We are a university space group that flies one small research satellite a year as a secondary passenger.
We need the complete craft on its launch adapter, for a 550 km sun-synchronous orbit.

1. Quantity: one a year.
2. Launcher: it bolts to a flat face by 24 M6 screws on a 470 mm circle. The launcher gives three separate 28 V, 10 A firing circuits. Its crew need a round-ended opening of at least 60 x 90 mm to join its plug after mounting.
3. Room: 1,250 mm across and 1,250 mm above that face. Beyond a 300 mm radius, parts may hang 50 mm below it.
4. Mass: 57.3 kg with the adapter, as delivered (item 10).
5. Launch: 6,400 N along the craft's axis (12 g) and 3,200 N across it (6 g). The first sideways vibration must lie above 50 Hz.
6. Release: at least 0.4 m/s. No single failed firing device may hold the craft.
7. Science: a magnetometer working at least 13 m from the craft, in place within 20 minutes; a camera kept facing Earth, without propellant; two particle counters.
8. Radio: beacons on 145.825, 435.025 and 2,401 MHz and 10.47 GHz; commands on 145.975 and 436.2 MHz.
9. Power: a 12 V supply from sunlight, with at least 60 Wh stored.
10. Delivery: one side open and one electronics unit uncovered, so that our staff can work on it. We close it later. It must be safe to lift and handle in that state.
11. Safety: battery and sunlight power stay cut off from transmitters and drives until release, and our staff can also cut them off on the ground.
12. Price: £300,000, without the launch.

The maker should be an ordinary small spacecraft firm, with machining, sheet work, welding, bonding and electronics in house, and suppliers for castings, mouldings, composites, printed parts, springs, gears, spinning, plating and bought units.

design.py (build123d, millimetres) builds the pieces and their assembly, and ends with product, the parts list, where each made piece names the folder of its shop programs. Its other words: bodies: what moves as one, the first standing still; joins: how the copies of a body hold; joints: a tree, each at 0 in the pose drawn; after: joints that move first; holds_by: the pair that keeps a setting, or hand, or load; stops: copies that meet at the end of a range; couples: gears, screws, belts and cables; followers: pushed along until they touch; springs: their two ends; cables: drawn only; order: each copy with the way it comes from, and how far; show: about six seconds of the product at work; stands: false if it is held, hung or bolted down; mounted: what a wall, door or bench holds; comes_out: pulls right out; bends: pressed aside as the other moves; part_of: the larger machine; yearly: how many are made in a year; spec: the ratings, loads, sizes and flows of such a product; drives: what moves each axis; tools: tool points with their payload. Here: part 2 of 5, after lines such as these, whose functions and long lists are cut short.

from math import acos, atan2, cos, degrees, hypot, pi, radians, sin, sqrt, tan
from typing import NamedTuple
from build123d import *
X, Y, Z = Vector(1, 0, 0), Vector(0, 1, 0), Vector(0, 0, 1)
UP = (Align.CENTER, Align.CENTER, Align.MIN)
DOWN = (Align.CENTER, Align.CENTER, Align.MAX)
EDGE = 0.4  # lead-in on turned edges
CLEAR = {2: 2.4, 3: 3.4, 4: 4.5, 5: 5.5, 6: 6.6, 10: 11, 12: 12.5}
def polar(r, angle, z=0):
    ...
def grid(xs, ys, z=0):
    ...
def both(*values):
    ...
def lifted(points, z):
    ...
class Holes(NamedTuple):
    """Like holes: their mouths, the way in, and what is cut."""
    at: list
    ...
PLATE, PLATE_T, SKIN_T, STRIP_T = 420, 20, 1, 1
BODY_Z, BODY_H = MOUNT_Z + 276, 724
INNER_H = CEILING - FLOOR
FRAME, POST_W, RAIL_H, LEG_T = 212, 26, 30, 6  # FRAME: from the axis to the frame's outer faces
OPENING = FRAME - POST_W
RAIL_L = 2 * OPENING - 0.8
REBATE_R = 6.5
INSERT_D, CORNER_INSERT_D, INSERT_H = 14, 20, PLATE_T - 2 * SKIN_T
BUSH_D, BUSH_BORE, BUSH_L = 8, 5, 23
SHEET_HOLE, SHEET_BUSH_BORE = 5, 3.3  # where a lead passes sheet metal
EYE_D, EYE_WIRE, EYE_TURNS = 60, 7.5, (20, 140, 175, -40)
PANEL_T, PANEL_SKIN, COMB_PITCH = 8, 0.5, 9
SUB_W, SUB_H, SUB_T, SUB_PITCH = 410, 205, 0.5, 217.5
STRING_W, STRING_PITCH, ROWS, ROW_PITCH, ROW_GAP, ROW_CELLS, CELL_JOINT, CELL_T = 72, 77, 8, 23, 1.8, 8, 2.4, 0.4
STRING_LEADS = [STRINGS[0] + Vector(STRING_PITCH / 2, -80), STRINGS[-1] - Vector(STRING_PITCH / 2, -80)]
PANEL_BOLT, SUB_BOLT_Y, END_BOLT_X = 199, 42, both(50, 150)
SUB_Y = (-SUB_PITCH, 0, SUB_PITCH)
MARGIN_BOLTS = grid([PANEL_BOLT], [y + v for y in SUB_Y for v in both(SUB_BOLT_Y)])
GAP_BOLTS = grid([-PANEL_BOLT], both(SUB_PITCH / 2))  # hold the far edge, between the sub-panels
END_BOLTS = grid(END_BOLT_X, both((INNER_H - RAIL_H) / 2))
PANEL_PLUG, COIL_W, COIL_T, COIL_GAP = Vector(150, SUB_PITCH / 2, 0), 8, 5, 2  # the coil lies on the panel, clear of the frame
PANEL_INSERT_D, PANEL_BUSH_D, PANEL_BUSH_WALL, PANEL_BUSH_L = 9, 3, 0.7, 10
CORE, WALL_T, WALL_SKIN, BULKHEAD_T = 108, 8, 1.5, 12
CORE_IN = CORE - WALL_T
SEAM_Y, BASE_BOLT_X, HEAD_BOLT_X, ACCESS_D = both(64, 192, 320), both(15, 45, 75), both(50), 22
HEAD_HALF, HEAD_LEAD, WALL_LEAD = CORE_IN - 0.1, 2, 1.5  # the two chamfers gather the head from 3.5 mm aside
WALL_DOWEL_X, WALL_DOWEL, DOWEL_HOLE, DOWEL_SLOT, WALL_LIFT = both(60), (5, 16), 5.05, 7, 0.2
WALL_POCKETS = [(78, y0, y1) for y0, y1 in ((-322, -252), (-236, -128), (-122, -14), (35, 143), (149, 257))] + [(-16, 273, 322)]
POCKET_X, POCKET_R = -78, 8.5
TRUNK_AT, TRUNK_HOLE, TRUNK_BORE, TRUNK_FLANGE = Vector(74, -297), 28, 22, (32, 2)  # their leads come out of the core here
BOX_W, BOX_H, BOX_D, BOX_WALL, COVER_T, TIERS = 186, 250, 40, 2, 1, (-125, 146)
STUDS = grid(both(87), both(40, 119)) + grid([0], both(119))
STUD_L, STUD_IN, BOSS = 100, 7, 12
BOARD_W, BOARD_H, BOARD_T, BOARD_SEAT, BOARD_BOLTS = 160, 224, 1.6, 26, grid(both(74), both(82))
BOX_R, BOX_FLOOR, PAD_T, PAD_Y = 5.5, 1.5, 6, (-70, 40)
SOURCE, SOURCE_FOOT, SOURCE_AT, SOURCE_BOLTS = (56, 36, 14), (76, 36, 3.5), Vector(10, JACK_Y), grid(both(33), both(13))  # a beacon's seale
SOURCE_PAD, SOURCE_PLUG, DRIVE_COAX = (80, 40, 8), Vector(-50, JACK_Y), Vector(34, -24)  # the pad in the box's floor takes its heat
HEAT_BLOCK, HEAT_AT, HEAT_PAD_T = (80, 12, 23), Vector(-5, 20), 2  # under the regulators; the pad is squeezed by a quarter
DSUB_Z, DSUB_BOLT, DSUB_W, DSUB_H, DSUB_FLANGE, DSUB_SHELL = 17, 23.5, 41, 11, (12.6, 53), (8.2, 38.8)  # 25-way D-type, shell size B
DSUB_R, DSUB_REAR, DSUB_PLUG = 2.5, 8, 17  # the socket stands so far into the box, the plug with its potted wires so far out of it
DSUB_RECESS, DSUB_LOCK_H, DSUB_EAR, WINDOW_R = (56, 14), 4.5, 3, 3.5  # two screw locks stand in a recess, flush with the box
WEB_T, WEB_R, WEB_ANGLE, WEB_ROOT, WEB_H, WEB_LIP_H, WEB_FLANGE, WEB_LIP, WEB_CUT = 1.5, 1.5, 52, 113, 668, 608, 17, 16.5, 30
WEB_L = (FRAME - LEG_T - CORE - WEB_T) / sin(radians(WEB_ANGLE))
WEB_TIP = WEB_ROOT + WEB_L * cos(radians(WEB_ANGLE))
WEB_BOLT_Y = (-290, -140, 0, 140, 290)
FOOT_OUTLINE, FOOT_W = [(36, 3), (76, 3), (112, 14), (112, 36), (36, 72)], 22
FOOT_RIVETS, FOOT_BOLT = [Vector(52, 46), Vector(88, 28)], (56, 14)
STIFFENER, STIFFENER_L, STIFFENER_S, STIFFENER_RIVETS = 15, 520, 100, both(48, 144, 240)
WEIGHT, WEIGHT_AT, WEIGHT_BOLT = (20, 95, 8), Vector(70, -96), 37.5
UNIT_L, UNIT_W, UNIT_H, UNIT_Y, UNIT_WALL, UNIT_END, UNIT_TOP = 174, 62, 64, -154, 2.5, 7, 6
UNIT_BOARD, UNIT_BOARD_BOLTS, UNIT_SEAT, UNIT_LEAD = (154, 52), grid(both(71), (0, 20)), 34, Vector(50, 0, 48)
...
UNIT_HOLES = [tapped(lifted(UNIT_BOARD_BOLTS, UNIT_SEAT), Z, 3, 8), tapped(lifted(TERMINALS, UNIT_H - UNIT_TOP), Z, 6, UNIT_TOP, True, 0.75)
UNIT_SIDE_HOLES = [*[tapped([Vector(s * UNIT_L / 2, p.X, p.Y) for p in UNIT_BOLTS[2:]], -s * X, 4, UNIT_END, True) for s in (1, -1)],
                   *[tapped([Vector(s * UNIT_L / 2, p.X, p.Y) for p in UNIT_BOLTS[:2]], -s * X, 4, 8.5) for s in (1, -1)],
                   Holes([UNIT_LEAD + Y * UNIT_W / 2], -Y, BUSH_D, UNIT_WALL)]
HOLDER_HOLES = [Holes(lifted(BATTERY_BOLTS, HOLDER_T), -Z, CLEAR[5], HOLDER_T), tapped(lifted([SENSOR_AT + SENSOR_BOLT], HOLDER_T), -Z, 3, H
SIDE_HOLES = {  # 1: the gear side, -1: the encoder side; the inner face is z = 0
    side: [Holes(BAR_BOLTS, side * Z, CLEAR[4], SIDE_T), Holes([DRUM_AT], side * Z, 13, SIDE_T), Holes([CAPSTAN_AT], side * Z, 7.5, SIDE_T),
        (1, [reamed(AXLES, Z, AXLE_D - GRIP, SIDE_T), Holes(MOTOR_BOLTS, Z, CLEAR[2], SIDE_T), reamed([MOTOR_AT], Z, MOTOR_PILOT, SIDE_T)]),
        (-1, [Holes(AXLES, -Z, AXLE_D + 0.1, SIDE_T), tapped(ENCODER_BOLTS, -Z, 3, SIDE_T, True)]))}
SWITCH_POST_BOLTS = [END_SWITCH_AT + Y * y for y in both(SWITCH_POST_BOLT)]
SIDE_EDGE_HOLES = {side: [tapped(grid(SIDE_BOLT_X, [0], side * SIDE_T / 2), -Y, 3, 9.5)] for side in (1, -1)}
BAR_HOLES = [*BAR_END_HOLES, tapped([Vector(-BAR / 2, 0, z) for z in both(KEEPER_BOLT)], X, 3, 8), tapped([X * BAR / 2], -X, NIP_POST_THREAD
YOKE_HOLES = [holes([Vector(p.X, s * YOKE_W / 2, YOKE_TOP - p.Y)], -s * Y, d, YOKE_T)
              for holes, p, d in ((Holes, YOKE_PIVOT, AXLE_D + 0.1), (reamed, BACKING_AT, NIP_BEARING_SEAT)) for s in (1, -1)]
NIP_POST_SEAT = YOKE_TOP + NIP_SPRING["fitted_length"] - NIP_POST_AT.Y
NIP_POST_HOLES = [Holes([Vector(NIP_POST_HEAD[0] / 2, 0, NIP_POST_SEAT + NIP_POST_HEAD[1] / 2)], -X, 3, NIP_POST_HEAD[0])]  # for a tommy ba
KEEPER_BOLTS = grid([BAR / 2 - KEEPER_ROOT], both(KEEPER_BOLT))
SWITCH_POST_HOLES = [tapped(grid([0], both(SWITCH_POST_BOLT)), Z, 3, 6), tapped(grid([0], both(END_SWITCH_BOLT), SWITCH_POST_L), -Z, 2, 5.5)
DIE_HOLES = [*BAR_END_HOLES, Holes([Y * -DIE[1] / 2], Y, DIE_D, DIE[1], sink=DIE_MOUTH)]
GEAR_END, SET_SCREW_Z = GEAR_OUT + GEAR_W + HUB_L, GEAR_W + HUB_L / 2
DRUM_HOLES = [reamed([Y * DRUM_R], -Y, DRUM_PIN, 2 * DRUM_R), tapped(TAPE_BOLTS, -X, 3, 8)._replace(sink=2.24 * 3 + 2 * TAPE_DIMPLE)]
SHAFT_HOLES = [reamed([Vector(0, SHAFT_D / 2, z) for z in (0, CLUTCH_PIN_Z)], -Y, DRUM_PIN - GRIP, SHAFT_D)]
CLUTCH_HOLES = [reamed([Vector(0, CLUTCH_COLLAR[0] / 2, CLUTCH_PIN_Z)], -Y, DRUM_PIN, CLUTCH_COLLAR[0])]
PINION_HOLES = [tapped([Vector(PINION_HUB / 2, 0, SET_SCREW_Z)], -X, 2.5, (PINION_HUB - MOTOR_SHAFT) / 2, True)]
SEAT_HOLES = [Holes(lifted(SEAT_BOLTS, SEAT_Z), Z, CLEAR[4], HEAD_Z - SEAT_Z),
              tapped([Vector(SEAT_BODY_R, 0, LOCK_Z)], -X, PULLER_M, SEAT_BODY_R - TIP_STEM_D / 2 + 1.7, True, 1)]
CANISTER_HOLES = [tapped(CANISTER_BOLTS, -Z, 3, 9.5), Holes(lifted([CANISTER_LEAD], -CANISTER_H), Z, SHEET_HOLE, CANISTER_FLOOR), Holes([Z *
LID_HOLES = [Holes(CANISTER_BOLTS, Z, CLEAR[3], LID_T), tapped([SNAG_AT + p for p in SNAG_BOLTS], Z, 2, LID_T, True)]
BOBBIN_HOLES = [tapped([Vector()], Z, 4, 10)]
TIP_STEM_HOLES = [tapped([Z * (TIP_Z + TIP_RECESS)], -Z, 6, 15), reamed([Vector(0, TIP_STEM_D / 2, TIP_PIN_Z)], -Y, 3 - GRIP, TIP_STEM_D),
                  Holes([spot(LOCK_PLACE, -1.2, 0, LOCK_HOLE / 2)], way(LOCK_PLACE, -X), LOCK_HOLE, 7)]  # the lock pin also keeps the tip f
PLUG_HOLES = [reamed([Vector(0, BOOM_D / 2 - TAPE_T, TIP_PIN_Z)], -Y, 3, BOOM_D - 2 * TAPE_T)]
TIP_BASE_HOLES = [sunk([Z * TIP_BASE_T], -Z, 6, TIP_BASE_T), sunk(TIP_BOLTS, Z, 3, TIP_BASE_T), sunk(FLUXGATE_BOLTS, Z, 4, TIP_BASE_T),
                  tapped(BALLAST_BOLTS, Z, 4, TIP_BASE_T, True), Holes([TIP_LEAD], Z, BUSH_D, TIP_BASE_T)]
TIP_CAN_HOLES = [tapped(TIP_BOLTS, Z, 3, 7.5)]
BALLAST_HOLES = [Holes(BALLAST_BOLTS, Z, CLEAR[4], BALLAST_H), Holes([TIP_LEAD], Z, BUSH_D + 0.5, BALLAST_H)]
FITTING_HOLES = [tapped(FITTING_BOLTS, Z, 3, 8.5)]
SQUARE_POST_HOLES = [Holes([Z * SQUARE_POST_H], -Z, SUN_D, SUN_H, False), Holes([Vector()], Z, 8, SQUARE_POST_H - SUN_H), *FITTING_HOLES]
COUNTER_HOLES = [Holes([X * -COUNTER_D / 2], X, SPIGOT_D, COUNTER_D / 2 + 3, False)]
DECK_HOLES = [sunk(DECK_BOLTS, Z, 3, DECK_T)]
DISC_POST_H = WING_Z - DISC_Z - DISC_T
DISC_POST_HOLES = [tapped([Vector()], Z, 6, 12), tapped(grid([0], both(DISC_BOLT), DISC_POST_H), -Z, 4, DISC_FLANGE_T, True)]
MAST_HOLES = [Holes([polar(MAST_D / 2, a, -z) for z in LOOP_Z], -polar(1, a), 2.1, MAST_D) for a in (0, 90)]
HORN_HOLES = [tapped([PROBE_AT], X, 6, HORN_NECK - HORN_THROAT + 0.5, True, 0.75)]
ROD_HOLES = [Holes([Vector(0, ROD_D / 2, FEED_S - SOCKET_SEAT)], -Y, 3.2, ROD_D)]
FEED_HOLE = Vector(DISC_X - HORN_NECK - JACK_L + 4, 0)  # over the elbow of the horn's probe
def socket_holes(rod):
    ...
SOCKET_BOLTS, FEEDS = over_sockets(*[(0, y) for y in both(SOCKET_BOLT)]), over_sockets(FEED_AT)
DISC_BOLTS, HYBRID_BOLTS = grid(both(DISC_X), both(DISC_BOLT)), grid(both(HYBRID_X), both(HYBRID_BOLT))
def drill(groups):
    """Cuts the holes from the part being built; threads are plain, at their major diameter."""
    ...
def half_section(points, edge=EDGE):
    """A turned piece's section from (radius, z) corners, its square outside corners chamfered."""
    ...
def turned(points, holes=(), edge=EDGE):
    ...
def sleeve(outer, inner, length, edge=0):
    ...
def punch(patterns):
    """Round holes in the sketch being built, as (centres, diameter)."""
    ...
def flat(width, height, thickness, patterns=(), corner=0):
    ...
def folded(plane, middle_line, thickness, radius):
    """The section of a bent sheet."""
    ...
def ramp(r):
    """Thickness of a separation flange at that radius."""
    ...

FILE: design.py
def make_doubler():
    return flat(*DOUBLER, [(grid([0], DOUBLER_RIVETS), 3.1)], corner=3)


def make_backing_ring():
    return turned([(BACKING_IN, 0), (BACKING_OUT, 0), (BACKING_OUT, BACKING_T), (BACKING_IN, BACKING_T)], BACKING_RING_HOLES)


def make_adapter_ring():
    return turned([(HOUSING_R, CONE_TOP), (SHELF_R, CONE_TOP), (SHELF_R, SHELF_Z), (RING_R, SHELF_Z), (RING_R, SEP_Z - ramp(RING_R)),
                   (LIP_R, SEP_Z - LIP_T), (LIP_R, SEP_Z), (PILOT_R, SEP_Z), (PILOT_R, SEP_Z + PILOT_LAND), (PILOT_TIP, SEP_Z + PILOT_H),
                   (ADAPTER_IN, SEP_Z + PILOT_H), (ADAPTER_IN, SHELF_Z), (HOUSING_R, SHELF_Z)], ADAPTER_RING_HOLES + GUIDE_HOLES[1] + GUIDE_HOLES[-1])


def clamp_section():
    rim = hypot(LUG_X, LUG_Y) + 0.3
    return [(CLAMP_IN, CLAMP_LOW), (rim, CLAMP_LOW), (rim, CLAMP_TOP), (CLAMP_IN, CLAMP_TOP), (CLAMP_IN, ramp(CLAMP_IN)),
            (CLAMP_GROOVE, ramp(CLAMP_GROOVE)), (CLAMP_GROOVE, -ramp(CLAMP_GROOVE)), (CLAMP_IN, -ramp(CLAMP_IN))]


def clamp_outline():
    with BuildSketch() as outline:
        Circle(CLAMP_OUT)
        Rectangle(2 * LUG_X, 2 * LUG_Y)
        Rectangle(2 * BOSS_X, BOSS_W)
        fillet([v for v in outline.vertices() if abs(hypot(v.X, v.Y) - CLAMP_OUT) < 0.01 and v.Y], CLAMP_R)
        split(bisect_by=Plane.YZ.offset(CLAMP_GAP))
    return outline.sketch


def jaw_relief():
    with BuildSketch() as outline:
        Circle(JAW_RELIEF)
        split(bisect_by=Plane.YZ.offset(JAW_END), keep=Keep.BOTTOM)
        fillet(outline.vertices().group_by(Axis.X)[-1], CLAMP_R)
    return outline.sketch


def make_clamp_half():
    with BuildPart() as part:
        revolve(half_section(clamp_section(), 0), Axis.Z)
        extrude(clamp_outline(), amount=-CLAMP_LOW, both=True, mode=Mode.INTERSECT)
        extrude(jaw_relief(), amount=CLAMP_TOP, dir=Z, mode=Mode.SUBTRACT)
        drill(CLAMP_HOLES)
    return part.part


def make_guide_bush():
    r, bore, (inner, outer), (collar, seat) = GUIDE_BUSH_D / 2, GUIDE_BORE / 2, GUIDE_BUSH_ENDS, GUIDE_COLLAR
    return turned([(bore, inner), (r, inner), (r, 0), (collar / 2, 0), (collar / 2, seat), (r, seat), (r, outer), (bore, outer)], edge=0.3)


def make_spring_cup():
    r, thread, relief, bore, seat = SPRING_CUP_D / 2, SPRING_CUP_M / 2, SPRING_CUP_M / 2 - 0.7, SPRING_CUP_BORE / 2, GUIDE_SEAT - BOSS_X
    return turned([(bore, -SPRING_CUP_IN), (thread, -SPRING_CUP_IN), (thread, -2), (relief, -2), (relief, 0), (r, 0), (r, SPRING_CUP_TOP),
                   (0, SPRING_CUP_TOP), (0, seat), (bore, seat)], SPRING_CUP_HOLES)


def coil_spring(spring):
    return sleeve(spring["outer"], spring["outer"] - 2 * spring["wire"], spring["fitted_length"])


def make_clamp_spring():
    return coil_spring(CLAMP_SPRING)


def make_push_spring():
    return coil_spring(PUSH_SPRING)


def make_spring_housing():
    top, floor = SHELF_Z + HOUSING_T, HOUSING_Z + HOUSING_GUIDE
    return turned([(STEM_D / 2, HOUSING_Z), (HOUSING_NECK, HOUSING_Z), (HOUSING_NECK, floor - HOUSING_FLOOR), (HOUSING_R - 0.05, floor - HOUSING_FLOOR),
                   (HOUSING_R - 0.05, SHELF_Z), (HOUSING_FLANGE, SHELF_Z), (HOUSING_FLANGE, top), (HOUSING_IN, top), (HOUSING_IN, floor), (STEM_D / 2, floor)], HOUSING_HOLES)


def make_plunger():
    stem = STEM_D / 2 - 0.07  # the cup pushes on the floor, round the lens
    return turned([(0, PLUNGER_Z), (stem, PLUNGER_Z), (stem, BODY_Z - CUP_H), (CUP_R, BODY_Z - CUP_H), (CUP_R, BODY_Z), (CUP_IN, BODY_Z),
                   (CUP_IN, BODY_Z - CUP_DEPTH), (0, BODY_Z - CUP_DEPTH)], PLUNGER_HOLES)


def make_plunger_stop():
    return sleeve(2 * HOUSING_NECK, CLEAR[6], 4, EDGE)


# ---- Structure --------------------------------------------------------------------------------------------------
def make_separation_ring():
    under = BODY_Z - RING_FLANGE_T
    return turned([(RING_IN, SEP_Z), (LIP_R, SEP_Z), (LIP_R, SEP_Z + LIP_T), (RING_R, SEP_Z + ramp(RING_R)), (RING_R, BODY_Z),
                   (RING_FLANGE_R, BODY_Z), (RING_FLANGE_R, under), (RING_IN, under)], SEP_RING_HOLES)


def plate_layer(inserts, holes, core=False):
    """A skin or the honeycomb of an end plate: the skins cover the inserts, the honeycomb holds them."""
    size = PLATE - 2 * STRIP_T
    seats = [(at, INSERTS[kind][0] + 0.2 if core else INSERTS[kind][1]) for kind, at in inserts.items()]
    return flat(size, size, INSERT_H if core else SKIN_T, seats + holes)


def make_floor_skin():
    return plate_layer(FLOOR_INSERTS, FLOOR_HOLES)


def make_top_skin():
    return plate_layer(TOP_INSERTS, TOP_HOLES)


def make_edge_strip():
    return flat(PLATE - STRIP_T, PLATE_T, STRIP_T)


def make_small_insert():
    return sleeve(*INSERTS["M4"], INSERT_H, EDGE)


def make_large_insert():
    return sleeve(*INSERTS["M6"], INSERT_H, EDGE)


def make_corner_insert():
    return sleeve(*INSERTS["M10"], INSERT_H, EDGE)


def make_tapped_insert():
    return sleeve(INSERT_D, 4, INSERT_H, EDGE)


def make_plug_insert():
    return sleeve(CORNER_INSERT_D, 12, INSERT_H, EDGE)


def make_lead_bush():
    return sleeve(BUSH_D - 0.3, BUSH_BORE, BUSH_L, EDGE)


def make_sheet_bush():
    shank, bore = SHEET_HOLE / 2 - 0.1, SHEET_BUSH_BORE / 2
    return turned([(bore, -2), (shank, -2), (shank, 0), (4, 0), (4, 1), (bore, 1)], edge=0)


def make_corner_post():
    with BuildPart() as part:
        Box(POST_W, POST_W, INNER_H, align=(Align.MAX, Align.MIN, Align.CENTER))
        with BuildSketch(Plane.XZ.offset(-LEG_T)):
            with Locations((-LEG_T - POST_W, 0)):
                RectangleRounded(2 * POST_W, INNER_H - 2 * RAIL_H, REBATE_R)
        extrude(amount=-POST_W, mode=Mode.SUBTRACT)
        drill(POST_HOLES)
    return part.part


def angle_bar(plane, w, h, wall, length, holes):
    with BuildPart() as part:
        with BuildSketch(plane):
            Polygon((0, 0), (w, 0), (w, wall), (wall, wall), (wall, h), (0, h), align=None)
        extrude(amount=length / 2, both=True)
        drill(holes)
    return part.part


def make_rail():
    return angle_bar(Plane.YZ, POST_W, RAIL_H, LEG_T, RAIL_L, RAIL_HOLES)


def wall_outline():
    with BuildSketch() as outline:
        with Locations((WALL_T / 2, WALL_LIFT / 2)):
            Rectangle(CORE + CORE_IN, INNER_H - WALL_LIFT)
    return outline.sketch


def core_wall(pockets, holes):
    with BuildPart() as part:
        extrude(wall_outline(), amount=WALL_T, dir=-Z)
        chamfer(part.edges().filter_by(Axis.X).group_by(Axis.Y)[-1].sort_by(Axis.Z)[0], WALL_LEAD)
        with BuildSketch(Plane.XY.offset(-WALL_T)):
            for right, low, high in pockets:
                with Locations(((POCKET_X + right) / 2, (low + high) / 2)):
                    RectangleRounded(right - POCKET_X, high - low, POCKET_R)
        extrude(amount=WALL_T - WALL_SKIN, mode=Mode.SUBTRACT)
        with BuildSketch():
            with Locations(lifted(WALL_DOWELS[1:], 0)):
                SlotOverall(DOWEL_SLOT, DOWEL_HOLE)
        extrude(amount=-WALL_T, mode=Mode.SUBTRACT)
        drill(WALL_HOLES + WALL_DOWEL_HOLES + WALL_EDGE_HOLES + holes)
    return part.part


def make_core_wall():
    return core_wall(WALL_POCKETS, PLAIN_WALL_HOLES)


def make_service_wall():
    return core_wall(WALL_POCKETS[1:], [*SERVICE_WALL_HOLES, Holes([TRUNK_AT], -Z, TRUNK_HOLE, WALL_T)])


def make_trunk_bush():
    shank, bore, (flange, height) = TRUNK_HOLE / 2 - 0.1, TRUNK_BORE / 2, TRUNK_FLANGE
    return turned([(bore, -WALL_T), (shank, -WALL_T), (shank, 0), (flange / 2, 0), (flange / 2, height), (bore, height)])


def bulkhead(half, bore, holes, lead=0):
    with BuildPart() as part:
        Box(2 * half, 2 * half, BULKHEAD_T, align=UP)
        if lead:
            chamfer(part.edges().group_by(Axis.Z)[0], lead)
        Hole(bore / 2)
        drill(holes)
    return part.part

def make_core_base():
    return bulkhead(CORE_IN, LENS_D + 2, CORE_BASE_HOLES + BASE_DOWEL_HOLES)


def make_core_head():
    return bulkhead(HEAD_HALF, 2 * SEAT_R + 0.2, CORE_HEAD_HOLES, HEAD_LEAD)


WEB_FOLD = Vector(cos(radians(WEB_ANGLE)), 0, -sin(radians(WEB_ANGLE)))
WEB_SEAM_BOLT, WEB_LIP_BOLT = WEB_ROOT - SEAM_BOLTS[0].X, PANEL_BOLT - WEB_TIP
WEB_RIVETS = [p - Y * INNER_H / 2 for p in FOOT_RIVETS] + grid([STIFFENER_S], STIFFENER_RIVETS)
WEB_WEIGHT_BOLTS = [WEIGHT_AT + Y * y for y in both(WEIGHT_BOLT)]


def make_web():
    line = [-WEB_FOLD * WEB_FLANGE, Vector(), X * WEB_L, X * WEB_L + WEB_FOLD * WEB_LIP]
    across = Y.cross(WEB_FOLD)
    with BuildPart() as part:
        extrude(folded(Plane.XZ, [(p.X, p.Z) for p in line], WEB_T, WEB_R), amount=WEB_H / 2, both=True)
        with BuildSketch():  # clears the solid ends of the post
            Polygon((WEB_L - WEB_CUT, WEB_H / 2), (WEB_L - 3, WEB_LIP_H / 2), (2 * WEB_L, WEB_LIP_H / 2), (2 * WEB_L, WEB_H / 2), align=None)
            mirror(about=Plane.XZ)
        extrude(amount=2 * WEB_LIP, both=True, mode=Mode.SUBTRACT)
        drill([Holes(lifted(WEB_RIVETS, -WEB_T / 2), Z, 3.1, WEB_T), Holes(lifted(WEB_WEIGHT_BOLTS, -WEB_T / 2), Z, CLEAR[4], WEB_T),
               Holes([Y * y - WEB_FOLD * WEB_SEAM_BOLT - across * WEB_T / 2 for y in SEAM_Y], across, CLEAR[4], WEB_T),
               Holes([Vector(WEB_L, y) + WEB_FOLD * WEB_LIP_BOLT - across * WEB_T / 2 for y in WEB_BOLT_Y], across, CLEAR[3], WEB_T)])
    return part.part


def footed(outline, thickness, foot, patterns, foot_bolts):
    """An upright in the xy plane whose first edge is folded up into a foot on y = 0."""
    (left, start), (right, _) = outline[:2]
    with BuildPart() as part:
        with BuildSketch():
            Polygon(*outline, align=None)
            punch(patterns)
        extrude(amount=thickness)
        line = [(start + 1, thickness / 2), (thickness / 2, thickness / 2), (thickness / 2, foot)]
        extrude(folded(Plane.YZ.offset(left), line, thickness, thickness), amount=right - left, dir=X)
        drill([Holes([Vector(x, 0, z) for x, z in foot_bolts], Y, CLEAR[4], thickness)])
    return part.part


def make_web_foot():
    return footed(FOOT_OUTLINE, WEB_T, FOOT_W, [(FOOT_RIVETS, 3.1)], [FOOT_BOLT])


def make_web_stiffener():
    return angle_bar(Plane.ZX, STIFFENER, STIFFENER, WEB_T, STIFFENER_L, STIFFENER_HOLES)


def make_balance_weight():
    with BuildPart() as part:
        Box(*WEIGHT, align=UP)
        drill(WEIGHT_HOLES)
    return part.part


# ---- Solar faces ------------------------------------------------------------------------------------------------
PANEL_BOLTS, PANEL_LEADS, PANEL_LEAD_D = MARGIN_BOLTS + GAP_BOLTS + END_BOLTS, [p + Y * y for y in SUB_Y for p in STRING_LEADS], PANEL_BUSH_D + 0.3


def make_solar_skin():
    return flat(2 * FRAME, INNER_H, PANEL_SKIN, [(PANEL_BOLTS, CLEAR[4]), (PANEL_LEADS, PANEL_LEAD_D)])


def make_panel_insert():
    return sleeve(PANEL_INSERT_D, CLEAR[4], PANEL_T - 2 * PANEL_SKIN, EDGE)


def make_panel_bush():
    return sleeve(PANEL_BUSH_D, PANEL_BUSH_D - 2 * PANEL_BUSH_WALL, PANEL_BUSH_L)


def solar_honeycomb():
    with BuildPart() as part:
        with BuildSketch():
            Rectangle(2 * FRAME, INNER_H)
            punch([(PANEL_BOLTS, PANEL_INSERT_D + 0.2), (PANEL_LEADS, PANEL_LEAD_D)])
            with GridLocations(2 * FRAME, COMB_PITCH, 2, int(INNER_H / COMB_PITCH) - 1):  # cut cells along the long edges
                RegularPolygon(COMB_PITCH / 3, 4, mode=Mode.SUBTRACT)
        extrude(amount=PANEL_T - 2 * PANEL_SKIN)
    return part.part


def make_substrate():
    return flat(SUB_W, SUB_H, SUB_T, [(grid([PANEL_BOLT], both(SUB_BOLT_Y)), CLEAR[4]), (STRING_LEADS, PANEL_LEAD_D)], corner=2)


def cell_string():
    """Eight rows of cells under their cover glasses, joined by silver links."""
    with BuildPart() as part:
        with GridLocations(0, ROW_PITCH, 1, ROWS):
            Box(STRING_W, ROW_PITCH - ROW_GAP, CELL_T, align=UP)
        with GridLocations(STRING_W / 2, 0, 2, 1):
            Box(1.5, ROW_PITCH * (ROWS - 1), CELL_T / 2, align=UP)
        with BuildSketch(Plane.XZ):  # the bonded joints between a row's cells
            with GridLocations(STRING_W / ROW_CELLS, 0, ROW_CELLS - 1, 1):
                Polygon((0, 0.55 * CELL_T), (CELL_JOINT / 2, CELL_T), (-CELL_JOINT / 2, CELL_T), align=None)
        extrude(amount=ROWS * ROW_PITCH / 2, both=True, mode=Mode.SUBTRACT)
    return part.part


def torque_coil():
    with BuildPart() as part:
        with BuildSketch():
            RectangleRounded(2 * (OPENING - COIL_GAP), INNER_H - 2 * (RAIL_H + COIL_GAP), 20)
            offset(amount=-COIL_W, mode=Mode.SUBTRACT)
        extrude(amount=COIL_T)
    return part.part


# ---- Modules ----------------------------------------------------------------------------------------------------
def pocket_outline(width, height, bosses, radius):
    """A pocket with bosses (centre, width, height) standing in from its walls, as a cutter of that radius leaves it."""
    with BuildSketch() as outline:
        Rectangle(width, height)
        for centre, w, h in bosses:
            with Locations(centre):
                Rectangle(w, h, mode=Mode.SUBTRACT)
        offset(amount=-radius, kind=Kind.ARC)
        offset(amount=radius, kind=Kind.ARC)
    return outline.sketch


def box_pocket(lower):
    bosses = [(p, BOSS, BOSS) for p in STUDS] + [(Vector(BOX_W / 2, sum(PAD_Y) / 2), 2 * PAD_T, PAD_Y[1] - PAD_Y[0])]
    lugs = [(Vector(p.X / abs(p.X) * BOX_W / 2, p.Y), BOX_W - 2 * abs(p.X) + 10, 10) for p in BOARD_BOLTS]
    return pocket_outline(BOX_W - 2 * BOX_WALL, BOX_H - 2 * BOX_WALL, bosses + lugs * lower, BOX_R)


def source_pad():
    with BuildSketch() as outline:
        with Locations(SOURCE_AT):
            RectangleRounded(*SOURCE_PAD[:2], 3)
    return outline.sketch


def module_box(jacks, pad=False):
    with BuildPart() as part:
        with BuildSketch():
            RectangleRounded(BOX_W, BOX_H, 2)
        extrude(amount=BOX_D)
        extrude(Pos(0, 0, BOARD_SEAT) * box_pocket(False), amount=BOX_D, dir=Z, mode=Mode.SUBTRACT)
        extrude(Pos(0, 0, BOX_FLOOR) * box_pocket(True), amount=BOX_D, dir=Z, mode=Mode.SUBTRACT)
        for size, depth in ((DSUB_RECESS, DSUB_LOCK_H), ((DSUB_W, DSUB_H), PAD_T)):
            with BuildSketch(Plane.YZ.offset(BOX_W / 2)):
                with Locations((0, DSUB_Z)):
                    RectangleRounded(*size, WINDOW_R)
            extrude(amount=-depth, mode=Mode.SUBTRACT)
        if pad:
            extrude(source_pad(), amount=SOURCE_PAD[2], dir=Z)
        drill(BOX_HOLES + BOX_SIDE_HOLES + jacks + SOURCE_PAD_HOLES * pad)
    return part.part


def make_module_box():
    return module_box(JACK_HOLES)


def make_beacon_box():
    return module_box(JACK_HOLES, pad=True)


def make_counter_box():
    return module_box(HIGH_JACK_HOLES)


def make_module_cover():
    return flat(BOX_W, BOX_H, COVER_T, [(STUDS, CLEAR[4])], corner=2)


def make_heat_block():
    return flat(*HEAT_BLOCK)


def make_logic_board():
    return flat(BOARD_W, BOARD_H, BOARD_T, [(BOARD_BOLTS, 3.2)])


def make_power_board():
    return make_logic_board()


def make_driver_board():
    return make_logic_board()


def make_computer_board():
    return make_logic_board()


def make_receiver_board():
    return make_logic_board()


def make_uhf_receiver_board():
    return make_logic_board()


def make_picture_board():
    return make_logic_board()


def make_counter_board():
    return make_logic_board()


def make_radio_board():
    return make_logic_board()


def make_uhf_board():
    return make_logic_board()


def make_s_band_board():
    return make_logic_board()


def make_x_band_board():
    return make_logic_board()


UNDER_BOLTS = [Vector(p.X, -p.Y) for p in UNIT_BOARD_BOLTS]  # the board hangs with its parts downward


def make_distribution_board():
    return flat(*UNIT_BOARD, BOARD_T, [(UNDER_BOLTS, 3.2), ([UNIT_PLUG + p for p in UNIT_PLUG_PEGS], 3)], corner=6)


def unit_pocket(deep):
    length, width = UNIT_L - 2 * UNIT_END - 10 * deep, UNIT_W - 2 * UNIT_WALL
    lugs = [(Vector(p.X / abs(p.X) * length / 2, width / 2), length - 2 * abs(p.X) + 10, width + 12) for p in UNIT_BOARD_BOLTS]
    return pocket_outline(length, width, lugs * deep, POCKET_R)


def make_distribution_case():
    with BuildPart() as part:
        Box(UNIT_L, UNIT_W, UNIT_H, align=UP)
        extrude(unit_pocket(False), amount=UNIT_SEAT, dir=Z, mode=Mode.SUBTRACT)
        extrude(unit_pocket(True), amount=UNIT_H - UNIT_TOP, dir=Z, mode=Mode.SUBTRACT)
        drill(UNIT_HOLES + UNIT_SIDE_HOLES)
    return part.part


def make_case_strap():
    return flat(STRAP_W, UNIT_H, STRAP_T)


BRACKET_OUTLINE = [(-BRACKET_FOOT_W / 2, 2 * BRACKET_T), (BRACKET_FOOT_W / 2, 2 * BRACKET_T), (BRACKET_W / 2, 12), (BRACKET_W / 2, BRACKET_H),
                   (-BRACKET_W / 2, BRACKET_H), (-BRACKET_W / 2, 12)]
BRACKET_FOOT_BOLTS = [(x, BRACKET_BOLT[1]) for x in both(BRACKET_BOLT[0])]


def make_end_bracket():
    return footed(BRACKET_OUTLINE, BRACKET_T, BRACKET_FOOT, [(TIE_RODS + UNIT_BOLTS, CLEAR[4])], BRACKET_FOOT_BOLTS)


def make_tie_rod():
    return turned([(0, -TIE_L / 2), (2, -TIE_L / 2), (2, TIE_L / 2), (0, TIE_L / 2)], edge=0)


def make_cell_holder():
    with BuildPart() as part:
        Cylinder(HOLDER_R, HOLDER_T, align=UP)
        Hole(HOLDER_IN)
        with Locations([polar(CELL_R, a, HOLDER_T) for a in CELL_TURNS]):
            CounterBoreHole(HOLDER_WINDOW / 2, CELL_D / 2 + 0.15, HOLDER_T - HOLDER_SEAT)
        drill(HOLDER_HOLES)
    return part.part


def make_cell_pad():
    return sleeve(CELL_D - 0.5, HOLDER_WINDOW, CELL_PAD_T)


def make_battery_pillar():
    return sleeve(PILLAR_D, PILLAR_D - 2 * PILLAR_WALL, PILLAR_L)


# ---- Boom deployer ----------------------------------------------------------------------------------------------
def side_plate(side):
    left, right = SIDE_WINDOW_X
    with BuildPart() as part:
        with BuildSketch() as outline:
            with Locations((SIDE_X[0], SIDE_LOW)):
                Rectangle(SIDE_X[1] - SIDE_X[0], -SIDE_LOW, align=Align.MIN)
            fillet(outline.vertices().group_by(Axis.Y)[0], 6)
            for low, high in SIDE_WINDOWS:
                with Locations(((left + right) / 2, (low + high) / 2)):
                    RectangleRounded(right - left, high - low, POCKET_R, mode=Mode.SUBTRACT)
            if side < 0:  # the end switch is set against the tape in two slots
                with Locations(SWITCH_POST_BOLTS):
                    SlotOverall(CLEAR[3] + SWITCH_SETTING, CLEAR[3], mode=Mode.SUBTRACT)
        extrude(amount=side * SIDE_T)
        with Locations(DRUM_AT):
            Cylinder(BEARING_SEAT / 2, 2 * BEARING_W, mode=Mode.SUBTRACT)
        with Locations(CAPSTAN_AT):
            Cylinder(NIP_BEARING_SEAT / 2, 2 * NIP_BEARING_W, mode=Mode.SUBTRACT)
        drill(SIDE_HOLES[side] + SIDE_EDGE_HOLES[side])
    return part.part


def make_gear_side_plate():
    return side_plate(1)


def make_encoder_side_plate():
    return side_plate(-1)


def make_tie_bar():
    with BuildPart() as part:
        Box(BAR, BAR, 2 * SIDE_IN)
        drill(BAR_HOLES)
    return part.part


def make_keeper_spring():
    leaf = polar(KEEPER_L, KEEPER_BEND)
    line = [(-KEEPER_ROOT, KEEPER_T / 2), (0, KEEPER_T / 2), (leaf.X, leaf.Y + KEEPER_T / 2)]
    with BuildPart() as part:
        extrude(folded(Plane.XZ, line, KEEPER_T, KEEPER_R), amount=KEEPER_W / 2, both=True)
        drill([Holes(KEEPER_BOLTS, Z, CLEAR[3], KEEPER_T)])
    return part.part


def make_switch_post():
    with BuildPart() as part:
        Box(*END_SWITCH[:2], SWITCH_POST_L, align=UP)
        drill(SWITCH_POST_HOLES)
    return part.part


def make_tape_guide():
    with BuildPart() as part:
        Box(*DIE, 2 * SIDE_IN)
        drill(DIE_HOLES)
    return part.part


def make_drum():
    out, hub = DRUM_IN + DRUM_FLANGE_T, 5.2  # the hubs bear on the inner rings only
    half = [(SHAFT_D / 2, SIDE_IN - DRUM_FLOAT), (hub, SIDE_IN - DRUM_FLOAT), (hub, out), (DRUM_FLANGE_R, out), (DRUM_FLANGE_R, DRUM_IN), (DRUM_R, DRUM_IN)]
    return turned(half + [(r, -z) for r, z in reversed(half)], DRUM_HOLES)


def make_drum_shaft():
    return turned([(0, SHAFT_ENDS[0]), (SHAFT_D / 2, SHAFT_ENDS[0]), (SHAFT_D / 2, SHAFT_ENDS[1]), (0, SHAFT_ENDS[1])], SHAFT_HOLES)


def spur_gear(teeth, hub, bore, holes):
    pitch_r = MODULE * teeth / 2
    base, tip, root = pitch_r * cos(radians(20)), pitch_r + MODULE, pitch_r - 1.25 * MODULE
    involute = lambda r: degrees(tan(acos(base / r)) - acos(base / r)) if r > base else 0
    half = lambda r: degrees((pi * MODULE / 2 - BACKLASH) / (2 * pitch_r)) + involute(pitch_r) - involute(r)
    radii = (root, pitch_r - 0.1 * MODULE, tip)
    with BuildPart() as part:
        with BuildSketch():
            with BuildLine():
                for a in (360 * k / teeth for k in range(teeth)):
                    ThreePointArc([polar(r, a - half(r)) for r in radii])
                    ThreePointArc(polar(tip, a - half(tip)), polar(tip, a), polar(tip, a + half(tip)))
                    ThreePointArc([polar(r, a + half(r)) for r in reversed(radii)])
                    Line(polar(root, a + half(root)), polar(root, a + 360 / teeth - half(root)))
            make_face()
        extrude(amount=GEAR_W)
        Cylinder(hub / 2, GEAR_W + HUB_L, align=UP)
        Hole(bore / 2)
        drill(holes)
    return part.part


def make_drum_gear():
    return spur_gear(GEAR_TEETH, GEAR_HUB, CLUTCH_SEAT, [])


def make_pinion():
    return spur_gear(PINION_TEETH, PINION_HUB, MOTOR_SHAFT, PINION_HOLES)


ROLLER_BORE = AXLE_D + 0.2


def make_forming_roller():
    end = ROLLER_L / 2
    with BuildPart() as part:
        with BuildSketch(Plane.XZ):
            with BuildLine():
                Polyline((FORM_END, FORM_L / 2), (FORM_END, end), (ROLLER_BORE / 2, end), (ROLLER_BORE / 2, -end), (FORM_END, -end), (FORM_END, -FORM_L / 2))
                ThreePointArc((FORM_END, -FORM_L / 2), (FORM_R, 0), (FORM_END, FORM_L / 2))
            make_face()
        revolve(axis=Axis.Z)
    return part.part


def plain_roller(r):
    return half_section([(ROLLER_BORE / 2, -ROLLER_L / 2), (r, -ROLLER_L / 2), (r, ROLLER_L / 2), (ROLLER_BORE / 2, ROLLER_L / 2)])


CAPSTAN_SPAN, BACKING_SPAN = SIDE_IN, YOKE_W / 2 - NIP_BEARING_W  # from the tape's middle to their bearings


def nip_section(r, span, end, journal=JOURNAL_D):
    """A roller with a journal at each end; its shoulders bear on the inner rings only."""
    half = [(r, NIP_L / 2), (2.7, NIP_L / 2), (2.7, span - DRUM_FLOAT), (journal / 2, span - DRUM_FLOAT)]
    start = -span - NIP_BEARING_W
    return [(0, start), (journal / 2, start), *[(v, -z) for v, z in reversed(half)], *half, (journal / 2, end), (0, end)]


def make_backing_roller():
    return turned(nip_section(BACK_R, BACKING_SPAN, YOKE_W / 2))  # it passes through a bearing's seat in the yoke


def yoke_arm():
    with BuildSketch() as outline:
        Polygon(*YOKE_ARM, align=None)
        fillet([v for v in outline.vertices() if v.X < 2 * YOKE_PIVOT.X], 5)
    return outline.sketch


def make_nip_yoke():
    (left, right), y, start = YOKE_BRIDGE, (YOKE_W - YOKE_T) / 2, YOKE_ARM[0][1]
    with BuildPart() as part:
        extrude(folded(Plane.YZ.offset(left), [(-y, start + 1), (-y, YOKE_T / 2), (y, YOKE_T / 2), (y, start + 1)], YOKE_T, YOKE_T), amount=right - left, dir=X)
        for side in both(y):
            extrude(Plane.XZ.offset(side) * yoke_arm(), amount=YOKE_T / 2, both=True)
        drill([Holes([X * NIP_POST_AT.X], Z, YOKE_HOLE, YOKE_T), *YOKE_HOLES])
    return part.part


def make_nip_post():
    (m, length), shank, guide, (head, height) = NIP_POST_THREAD, NIP_POST_SHANK / 2, NIP_POST_GUIDE / 2, NIP_POST_HEAD
    relief, stop, seat = m / 2 - 0.5, YOKE_TOP + YOKE_LIFT - NIP_POST_AT.Y, NIP_POST_SEAT
    return turned([(0, -length), (m / 2, -length), (m / 2, -2), (relief, -2), (relief, 0), (shank, 0), (shank, stop), (guide, stop), (guide, seat),
                   (head / 2, seat), (head / 2, seat + height), (0, seat + height)], NIP_POST_HOLES, edge=0.2)


def make_nip_spring():
    return coil_spring(NIP_SPRING)


def make_capstan():
    with BuildPart() as part:
        revolve(half_section(nip_section(CAPSTAN_R, CAPSTAN_SPAN, GEAR_END)), Axis.Z)
        with Locations((JOURNAL_D / 2 - FLAT_DEPTH, 0, GEAR_OUT + GEAR_W)):
            Box(1, JOURNAL_D, HUB_L, align=(Align.MIN, Align.CENTER, Align.MIN), mode=Mode.SUBTRACT)
    return part.part


def make_guide_roller():
    groove = BOOM_D / 2 + 0.15
    with BuildPart() as part:
        revolve(plain_roller(GUIDE_R), Axis.Z)
        Torus(GUIDE_WAIST + groove, groove, mode=Mode.SUBTRACT)
    return part.part


def seat_cone(r):
    """The point of the seat's cone at that radius."""
    return r, DECK_TOP - (SEAT_MOUTH - r) / tan(radians(SEAT_CONE))


def make_tip_seat():
    bush, bore = BOOM_D / 2 + 0.15, TIP_STEM_D / 2
    return turned([(bush, SEAT_Z), (SEAT_BODY_R, SEAT_Z), (SEAT_BODY_R, HEAD_Z), (SEAT_R, HEAD_Z), (SEAT_R, DECK_TOP),
                   seat_cone(SEAT_MOUTH), seat_cone(bore), (bore, SEAT_STEP), (bush, SEAT_STEP)], SEAT_HOLES)


def make_canister():
    floor = CANISTER_FLOOR - CANISTER_H
    return turned([(0, -CANISTER_H), (CANISTER_R, -CANISTER_H), (CANISTER_R, 0), (CANISTER_IN, 0), (CANISTER_IN, floor), (0, floor)], CANISTER_HOLES)


def canister_lid(holes=()):
    with BuildPart() as part:
        with BuildSketch():
            Circle(CANISTER_R)
            Circle(SHEET_HOLE / 2, mode=Mode.SUBTRACT)
        extrude(amount=LID_T)
        drill(holes)
    return part.part


def make_canister_lid():
    return canister_lid(LID_HOLES)


def bobbin_cone(r):
    """The point of the bobbin's cone at that radius."""
    return r, BOBBIN_L + BOBBIN_CONE * (r - BOBBIN_CORE) / (BOBBIN_R - BOBBIN_CORE)


def make_lead_bobbin():
    top = BOBBIN_L + BOBBIN_CONE + BOBBIN_RIM
    with BuildPart() as part:
        with BuildSketch(Plane.XZ) as section:
            Polygon((0, 0), (BOBBIN_CORE, 0), bobbin_cone(BOBBIN_CORE), bobbin_cone(BOBBIN_R), (BOBBIN_R, top), (0, top), align=None)
            fillet(section.vertices().group_by(Axis.X)[-1], BOBBIN_RIM / 2)
        revolve(axis=Axis.Z)
        drill(BOBBIN_HOLES)
    return part.part


def tip_coil():
    """Wound on its bobbin against a loose cheek."""
    bore = BOBBIN_CORE + 0.05
    return turned([(bore, 0), (TIP_COIL_R, 0), bobbin_cone(TIP_COIL_R), bobbin_cone(bore)], edge=0)


def tape_run():
    """The tape between drum and guide rollers, curling from flat to a tube."""
    with BuildPart() as part:
        for z, r in TAPE_CURL:
            half = min(degrees(TAPE_W / 2 / r), 170)
            with BuildSketch(Plane.XY.offset(z)):
                with BuildLine():
                    outer, inner = ([X * (r - BOOM_D / 2) + polar(v, 180 + s * half) for s in (-1, 0, 1)] for v in (r, r - TAPE_T))
                    ThreePointArc(outer)
                    Line(outer[2], inner[2])
                    ThreePointArc(inner[::-1])
                    Line(inner[0], outer[0])
                make_face()
        loft(ruled=True)
    return part.part


def boom_tube():
    """The formed end of the tape."""
    outer, inner, top = BOOM_D / 2, BOOM_D / 2 - TAPE_T, SEAT_STEP + TIP_SOCKET
    return turned([(inner, TUBE_Z), (outer, TUBE_Z), (outer, top), (inner, top)], PLUG_HOLES, edge=0)


# ---- Tip mass ---------------------------------------------------------------------------------------------------
def make_tip_stem():
    r, socket = TIP_STEM_D / 2 - 0.05, BOOM_D / 2 + 0.05
    return turned([(socket, STEM_FOOT), (r - STEM_LEAD, STEM_FOOT), (r, STEM_FOOT + STEM_LEAD), seat_cone(r), seat_cone(SEAT_MOUTH), (SEAT_MOUTH, TIP_Z + TIP_RECESS),
                   (0, TIP_Z + TIP_RECESS), (0, SEAT_STEP + TIP_SOCKET), (socket, SEAT_STEP + TIP_SOCKET)], TIP_STEM_HOLES)

def make_tape_plug():
    r, top = BOOM_D / 2 - TAPE_T - 0.03, SEAT_STEP + TIP_SOCKET
    return turned([(0, top - PLUG_L), (r, top - PLUG_L), (r, top), (0, top)], PLUG_HOLES)


def make_tip_base():
    recess = SEAT_MOUTH + 0.05
    return turned([(0, TIP_RECESS), (recess, TIP_RECESS), (recess, 0), (TIP_R, 0), (TIP_R, TIP_BASE_T), (0, TIP_BASE_T)], TIP_BASE_HOLES)


def make_tip_can():
    h, inner = TIP_TOP - TIP_Z - TIP_BASE_T, TIP_R - TIP_WALL
    return turned([(inner, 0), (TIP_R, 0), (TIP_R, h), (0, h), (0, h - TIP_LID), (inner, h - TIP_LID)], TIP_CAN_HOLES)


def make_tip_weight():
    return turned([(BALLAST_IN, 0), (BALLAST_R, 0), (BALLAST_R, BALLAST_H), (BALLAST_IN, BALLAST_H)], BALLAST_HOLES)


# ---- Top fittings -----------------------------------------------------------------------------------------------
DECK_CUTS = [([Vector()], 2 * SEAT_R + 1), ([TIP_LEAD, *FITTINGS], BUSH_D), (HEAD_BOLTS, CLEAR[6]), (ARMING_PLUGS, CLEAR[12]), ([STOW_SWITCH], 14)]


def make_deck():
    with BuildPart() as part:
        add(flat(DECK, DECK, DECK_T, DECK_CUTS, corner=3))
        drill(DECK_HOLES)
    return part.part


def make_square_post():
    with BuildPart() as part:
        Box(SQUARE_POST, SQUARE_POST, SQUARE_POST_H, align=UP)
        drill(SQUARE_POST_HOLES)
    return part.part


def make_round_post():
    top = ROUND_POST[-1][1]
    return turned([(4, 0), *ROUND_POST, (SUN_D / 2, top), (SUN_D / 2, top - SUN_H), (4, top - SUN_H)], FITTING_HOLES)


def make_pedestal():
    spigot = SPIGOT_D / 2 - 0.05  # locates the counter tube for welding
    return turned([(LEAD_D / 2, 0), (PEDESTAL_R, 0), (PEDESTAL_TOP_R, PEDESTAL_H), (spigot, PEDESTAL_H), (spigot, PEDESTAL_H + SPIGOT_L),
                   (LEAD_D / 2, PEDESTAL_H + SPIGOT_L)], FITTING_HOLES)


def make_counter_tube():
    front, back = COUNTER_ENDS
    r, bore, seat, edge = COUNTER_D / 2, GEIGER_D / 2, front + GEIGER_L + 2, 2 * EDGE
    return turned([(bore, front + edge), (bore + edge, front), (r - edge, front), (r, front + edge), (r, back - edge), (r - edge, back), (0, back),
                   (0, 3), (4, 3), (4, seat), (bore, seat)], COUNTER_HOLES, edge=0)


# ---- Wing and antennas ------------------------------------------------------------------------------------------
WING_CORNERS = [Vector(s * x, s * y) for s in (1, -1) for x, y in (WING_TIP, WING_WAIST, (-WING_WAIST[0], WING_WAIST[1]), (-WING_TIP[0], WING_TIP[1]))]
relieved = lambda a, b: a + (b - a).normalized() * WING_T * (abs(a.X) < WING_TIP[0])  # flanges stop short of each other
WING_FOLDS = [(relieved(*WING_CORNERS[k:k + 2]), relieved(WING_CORNERS[k + 1], WING_CORNERS[k])) for k in (0, 1, 2, 4, 5, 6)]
WING_CUTS = [([Vector()], 2 * WING_HOLE_R), (SPACERS + DISC_BOLTS, CLEAR[4]), (SOCKET_BOLTS + HYBRID_BOLTS, CLEAR[3]), (FEEDS, FEED_JACK_HOLE), (WING_HOLES, 8)]


def wing_top():
    with BuildSketch() as outline:
        Polygon(*WING_CORNERS, align=None)
        punch(WING_CUTS)
        with Locations(WING_SLOTS):
            SlotOverall(14, SHEET_HOLE, mode=Mode.SUBTRACT)
    return outline.sketch


def wing_tab(edge):
    left, right = WING_TAB_X
    return (left, edge), (right, edge - WING_TAB_DROP), (right, edge)


def make_wing():
    reach = WING_R + WING_T / 2
    with BuildPart() as part:
        extrude(wing_top(), amount=WING_T)
        for a, b in WING_FOLDS:
            along = (b - a).normalized()
            outward = along.cross(Z)
            line = [(-1, WING_T / 2), (reach, WING_T / 2), (reach, WING_T - WING_DROP)]
            extrude(folded(Plane(origin=a, x_dir=outward, z_dir=-along), line, WING_T, WING_R), amount=(b - a).length, dir=along)
            for end, inward in ((a, along), (b, -along)):
                if abs(end.X) == WING_TIP[0]:  # the flange is cut back at the tip
                    low = end + Z * (WING_T - WING_DROP)
                    extrude(Face(Wire.make_polygon([end - Z * WING_R, low, low + inward * WING_SETBACK])), amount=2 * reach, dir=outward, mode=Mode.SUBTRACT)
        with BuildSketch(Plane.XZ.offset(WING_WAIST[1] + WING_R)):
            Polygon(*wing_tab(WING_T - WING_DROP), align=None)
        extrude(amount=WING_T, dir=-Y)
    return part.part


def make_wing_spacer():
    return sleeve(SPACER_D, CLEAR[4], BODY_Z - WING_TOP, EDGE)


def make_disc():
    with BuildPart() as part:
        with BuildSketch():
            Circle(DISC_R)
            punch([([Vector()], CLEAR[6]), ([X * (FEED_HOLE.X - DISC_X)], FEED_JACK_HOLE)])
        extrude(amount=DISC_T)
    return part.part


def make_disc_post():
    under = DISC_POST_H - DISC_FLANGE_T
    return turned([(0, 0), (DISC_POST_R, 0), (DISC_POST_R, under), (DISC_FLANGE_R, under), (DISC_FLANGE_R, DISC_POST_H), (0, DISC_POST_H)], DISC_POST_HOLES)


def make_mast():
    tip_d, tip_l = MAST_TIP
    return turned([(0, -MAST_L), (tip_d / 2, -MAST_L), (MAST_D / 2, tip_l - MAST_L - 2), (MAST_D / 2, MAST_TOP), (3, MAST_TOP),
                   (3, MAST_TOP + STUD_M6), (0, MAST_TOP + STUD_M6)], MAST_HOLES)


def make_horn():
    neck = HORN_FLARE - HORN_L
    return turned([(HORN_R - HORN_WALL, -HORN_L), (HORN_R, -HORN_L), (HORN_NECK, neck), (HORN_NECK, 0), (3, 0), (3, STUD_M6), (0, STUD_M6),
                   (0, -HORN_BACK), (HORN_THROAT, -HORN_BACK), (HORN_THROAT, neck)], HORN_HOLES)


def make_loop():
    with BuildPart() as part:
        with BuildLine(Plane.XZ) as path:
            FilletPolyline((LOOP_IN, -LOOP_Z[0]), (LOOP_R, -LOOP_Z[0]), (LOOP_R, -LOOP_Z[1]), (LOOP_IN, -LOOP_Z[1]), radius=LOOP_BEND)
        with BuildSketch(Plane(origin=(LOOP_IN, 0, -LOOP_Z[0]), z_dir=X)):
            Circle(LOOP_D / 2)
        sweep(path=path.line)
    return part.part


def make_hoop():
    inner = 2 * LOOP_R + LOOP_D
    return sleeve(inner + 2 * HOOP[0], inner, HOOP[1])


def socket(rod):
    slope = radians(rod["slope"])
    with BuildPart() as part:
        Cylinder(SOCKET_D / 2, 2 * SOCKET_L)
        split(bisect_by=Plane(origin=(0, 0, 0), z_dir=(-cos(slope), 0, sin(slope))))
        drill(socket_holes(rod))
    return part.part


def make_vhf_socket():
    return socket(VHF)


def make_uhf_socket():
    return socket(UHF)


def make_vhf_rod():
    r, bore, length, floor = ROD_D / 2, ROD_D / 2 - ROD_WALL, VHF["length"], ROD_D / 2 - ROD_SEAM_DEPTH
    seam = [(r, ROD_SEAM), (floor, ROD_SEAM), (floor, ROD_SEAM + ROD_SEAM_W), (r, ROD_SEAM + ROD_SEAM_W)]
    return turned([(bore, 0), (r, 0), *seam, (r, length), (bore, length)], ROD_HOLES, edge=0)


def make_uhf_rod():
    r, bore, length = ROD_D / 2, ROD_D / 2 - ROD_WALL, UHF["length"]
    return turned([(bore, 0), (r, 0), (r, length), (bore, length)], ROD_HOLES, edge=0)


# ---- Bought parts -----------------------------------------------------------------------------------------------
KEY = {2: 1.5, 3: 2, 4: 2.5, 5: 3, 6: 4, 10: 6}


def screw(standard, m, length):
    with BuildPart() as part:
        Cylinder(m / 2, length, align=DOWN)
        if standard == "ISO4762":
            top = m
            Cylinder({2: 3.8, 3: 5.5, 4: 7, 5: 8.5, 6: 10}[m] / 2, top, align=UP)
        elif standard == "ISO7380":
            r, top = {3: 5.7, 4: 7.6, 5: 9.5, 6: 10.5, 10: 17.5}[m] / 2, 0.55 * m
            revolve(half_section([(0, 0), (r, 0), (r, 0.15 * top), (0.8 * r, 0.65 * top), (0.45 * r, top), (0, top)], 0), Axis.Z)
        else:
            top = 0
            Cone(m / 2, 1.12 * m, 0.62 * m, align=DOWN)
        with BuildSketch(Plane.XY.offset(top)):
            RegularPolygon(KEY[m] / 2, 6, major_radius=False)
        extrude(amount=-0.35 * m, mode=Mode.SUBTRACT)
    return part.part


def nut(m):
    """ISO 10511 lock nuts, and the thin M5 and M12."""
    flats, height, collar = {3: (5.5, 2.4, 4), 4: (7, 3.2, 5), 5: (8, 2.5, 2.5), 12: (18, 6, 6)}[m]
    with BuildPart() as part:
        with BuildSketch():
            RegularPolygon(flats / 2, 6, major_radius=False)
        extrude(amount=height)
        Cylinder(0.45 * flats, collar, align=UP)
        Hole(m / 2)
    return part.part


def rivet(grip):
    head = [(2.65, 0), (2.2, 1), (1.2, 1.6), (0, 1.8)]
    return turned([(1.5, 0), *head, *[(r, -grip - z) for r, z in reversed(head)], (1.5, -grip)], edge=0)


def pin(d, length):
    return turned([(0, 0), (d / 2, 0), (d / 2, length), (0, length)], edge=d / 10)


def stepped(*steps, holes=(), bore=0):
    """A round unit from (diameter, from z, to z)."""
    with BuildPart() as part:
        for d, low, high in steps:
            with Locations((0, 0, low)):
                Cylinder(d / 2, high - low, align=UP)
        if bore:
            Hole(bore / 2, depth=max(max(high, -low) for _, low, high in steps))
        drill(holes)
    return part.part


def cased(size, *extras, holes=()):
    """A boxed unit standing on z = 0, with extras as (size, middle of the underside)."""
    with BuildPart() as part:
        Box(*size, align=UP)
        for more, at in extras:
            with Locations(at):
                Box(*more, align=UP) if len(more) == 3 else Cylinder(more[0] / 2, more[1], align=UP)
        drill(holes)
    return part.part


def lifting_eye():
    with BuildPart() as part:
        Cylinder(5, PLATE_T + 16, align=DOWN)
        Cylinder(10, 3, align=UP)
        with Locations((0, 0, EYE_D / 2 + 0.5)):
            Torus((EYE_D - EYE_WIRE) / 2, EYE_WIRE / 2, rotation=(90, 0, 0))
    return part.part


def rod_cap():
    bore = ROD_D / 2 - 0.15  # stretched over the rod
    return turned([(bore, 0), (bore, 2 - CAP_L), (7.5, 2 - CAP_L), (7.5, 2), (0, 2), (0, 0)])


def end_switch():
    depth, length, thickness = END_SWITCH
    with BuildPart() as part:
        with Locations((2, 0)):
            Box(*END_SWITCH, align=UP)
        with Locations((depth / 2 + 2, -length / 2 + 3, thickness / 2)):
            Box(END_SWITCH_REACH - 4 - depth / 2 - 2, 12, 3.6, align=(Align.MIN, Align.MIN, Align.CENTER))
        with Locations((END_SWITCH_REACH - 2.4, 5, thickness / 2)):
            Cylinder(2.4, 3.2)
        drill([Holes(grid([0], both(END_SWITCH_BOLT)), Z, CLEAR[2], thickness)])
    return part.part


def motor_shaft():
    with BuildPart() as part:
        Cylinder(MOTOR_SHAFT / 2 - 0.005, GEAR_END - SIDE_IN + 8, align=UP)
        with Locations((MOTOR_SHAFT / 2 - FLAT_DEPTH, 0, 16)):
            Box(1, MOTOR_SHAFT, 20, align=(Align.MIN, Align.CENTER, Align.MIN), mode=Mode.SUBTRACT)
    return part.part


def clutch_hub():
    """The shell runs between its flange and its collar."""
    (collar, width), low, high = CLUTCH_COLLAR, GEAR_OUT - CLUTCH_FLOAT, GEAR_END + CLUTCH_FLOAT
    return stepped((CLUTCH_D - 2, low - 1.5, low), (CLUTCH_HUB, low, high), (collar, high, high + width), holes=CLUTCH_HOLES, bore=SHAFT_D + 0.02)


def lock_pin():
    tip, full = LOCK_IN - PULLER_X, LOCK_FULL - PULLER_X
    return turned([(0, tip), (LOCK_D / 2 - (full - tip) * tan(radians(LOCK_TAPER)), tip), (LOCK_D / 2, full), (LOCK_D / 2, 12), (0, 12)], edge=0)


def module_socket():
    """Its flange, with two clinched nuts, lies on the inside of the box's wall, and its shell stands in the window."""
    with BuildPart() as part:
        add(flat(*DSUB_SHELL, PAD_T, corner=DSUB_R))
        Box(*DSUB_FLANGE, 1, align=DOWN)
        Box(DSUB_H, DSUB_W, DSUB_REAR, align=DOWN)
        with Locations(DSUB_LOCKS):
            Cylinder(2.5, 4, align=DOWN)
        drill(DSUB_NUT_HOLES)
    return part.part


def module_plug():
    with BuildPart() as part:
        Box(*DSUB_FLANGE, DSUB_EAR, align=UP)
        Box(DSUB_FLANGE[0], DSUB_W, DSUB_PLUG, align=UP)
        with BuildSketch():
            RectangleRounded(*[side + 1 for side in DSUB_SHELL], DSUB_R + 0.5)
            RectangleRounded(*DSUB_SHELL, DSUB_R, mode=Mode.SUBTRACT)
        extrude(amount=0.5 - PAD_T)
        drill([Holes(DSUB_LOCKS, Z, 3.2, DSUB_EAR)])
    return part.part


def hex_post(flats, height, stud, holes):
    """A hexagon with an M3 stud under it and a tapped hole in its top."""
    with BuildPart() as part:
        with BuildSketch():
            RegularPolygon(flats / 2, 6, major_radius=False)
        extrude(amount=height)
        Cylinder(1.5, stud, align=DOWN)
        drill(holes)
    return part.part


def separation_nut():
    """It bears on the lug with its collar, and is tightened by two flats."""
    (spigot, length), (collar, height), (body, top), (groove, clip, _) = NUT_SPIGOT, NUT_COLLAR, NUT_BODY, NUT_CLIP
    near, far = CLAMP_GAP - LUG_X - 0.1, CLAMP_GAP - LUG_X - 0.15 - clip
    with BuildPart() as part:
        add(stepped((spigot, -length, far), (groove, far, near), (spigot, near, 0), (collar, 0, height), (body, height, top), holes=NUT_HOLES))
        with Locations(grid([0], both(body / 2), top)):
            Box(body, 3, 10, align=DOWN, mode=Mode.SUBTRACT)
    return part.part


def e_clip():
    groove, thickness, outer = NUT_CLIP
    with BuildPart() as part:
        with BuildSketch():
            Circle(outer / 2)
            Circle(groove / 2, mode=Mode.SUBTRACT)
            Rectangle(outer, 0.88 * groove, align=(Align.MAX, Align.CENTER), mode=Mode.SUBTRACT)
        extrude(amount=thickness)
    return part.part


def snag_switch():
    """Its wire lever ends in a ceramic eye."""
    eye = SNAG_EYE - SNAG_AT
    with BuildPart() as part:
        Box(*SNAG_SWITCH, align=UP)
        with Locations((eye.X, 0)):
            Box(1, 1, eye.Z + 0.5, align=UP)
        with Locations((eye.X, 0, eye.Z)):
            Box(1, -eye.Y, 1, align=(Align.CENTER, Align.MAX, Align.CENTER))
        with Locations(eye):
            Cylinder(EYELET_BORE, 1.5)
            Hole(EYELET_BORE / 2, depth=1)
        drill([Holes(SNAG_BOLTS, Z, CLEAR[2], SNAG_SWITCH[2])])
    return part.part


def ring_tag(m):
    """A crimped ring terminal, its barrel toward -x."""
    with BuildPart() as part:
        with BuildSketch():
            Circle(m)
            Rectangle(m + TAG_L, TAG_W, align=(Align.MAX, Align.CENTER))
            Circle(m / 2 + 0.1, mode=Mode.SUBTRACT)
        extrude(amount=TAG_T)
        with Locations((-m - TAG_L, 0, 0)):
            Box(TAG_L - 2, TAG_W, TAG_W, align=(Align.MIN, Align.CENTER, Align.MIN))
    return part.part


def meshed(at, turn):
    """A pinion's place, `turn` degrees round the drum's gear, with its teeth in the gear's gaps."""
    tooth = 360 / PINION_TEETH
    return deployer(0) * Pos(at) * Rot(0, 0, turn + (180 - tooth / 2 + turn * GEAR_TEETH / PINION_TEETH) % tooth)
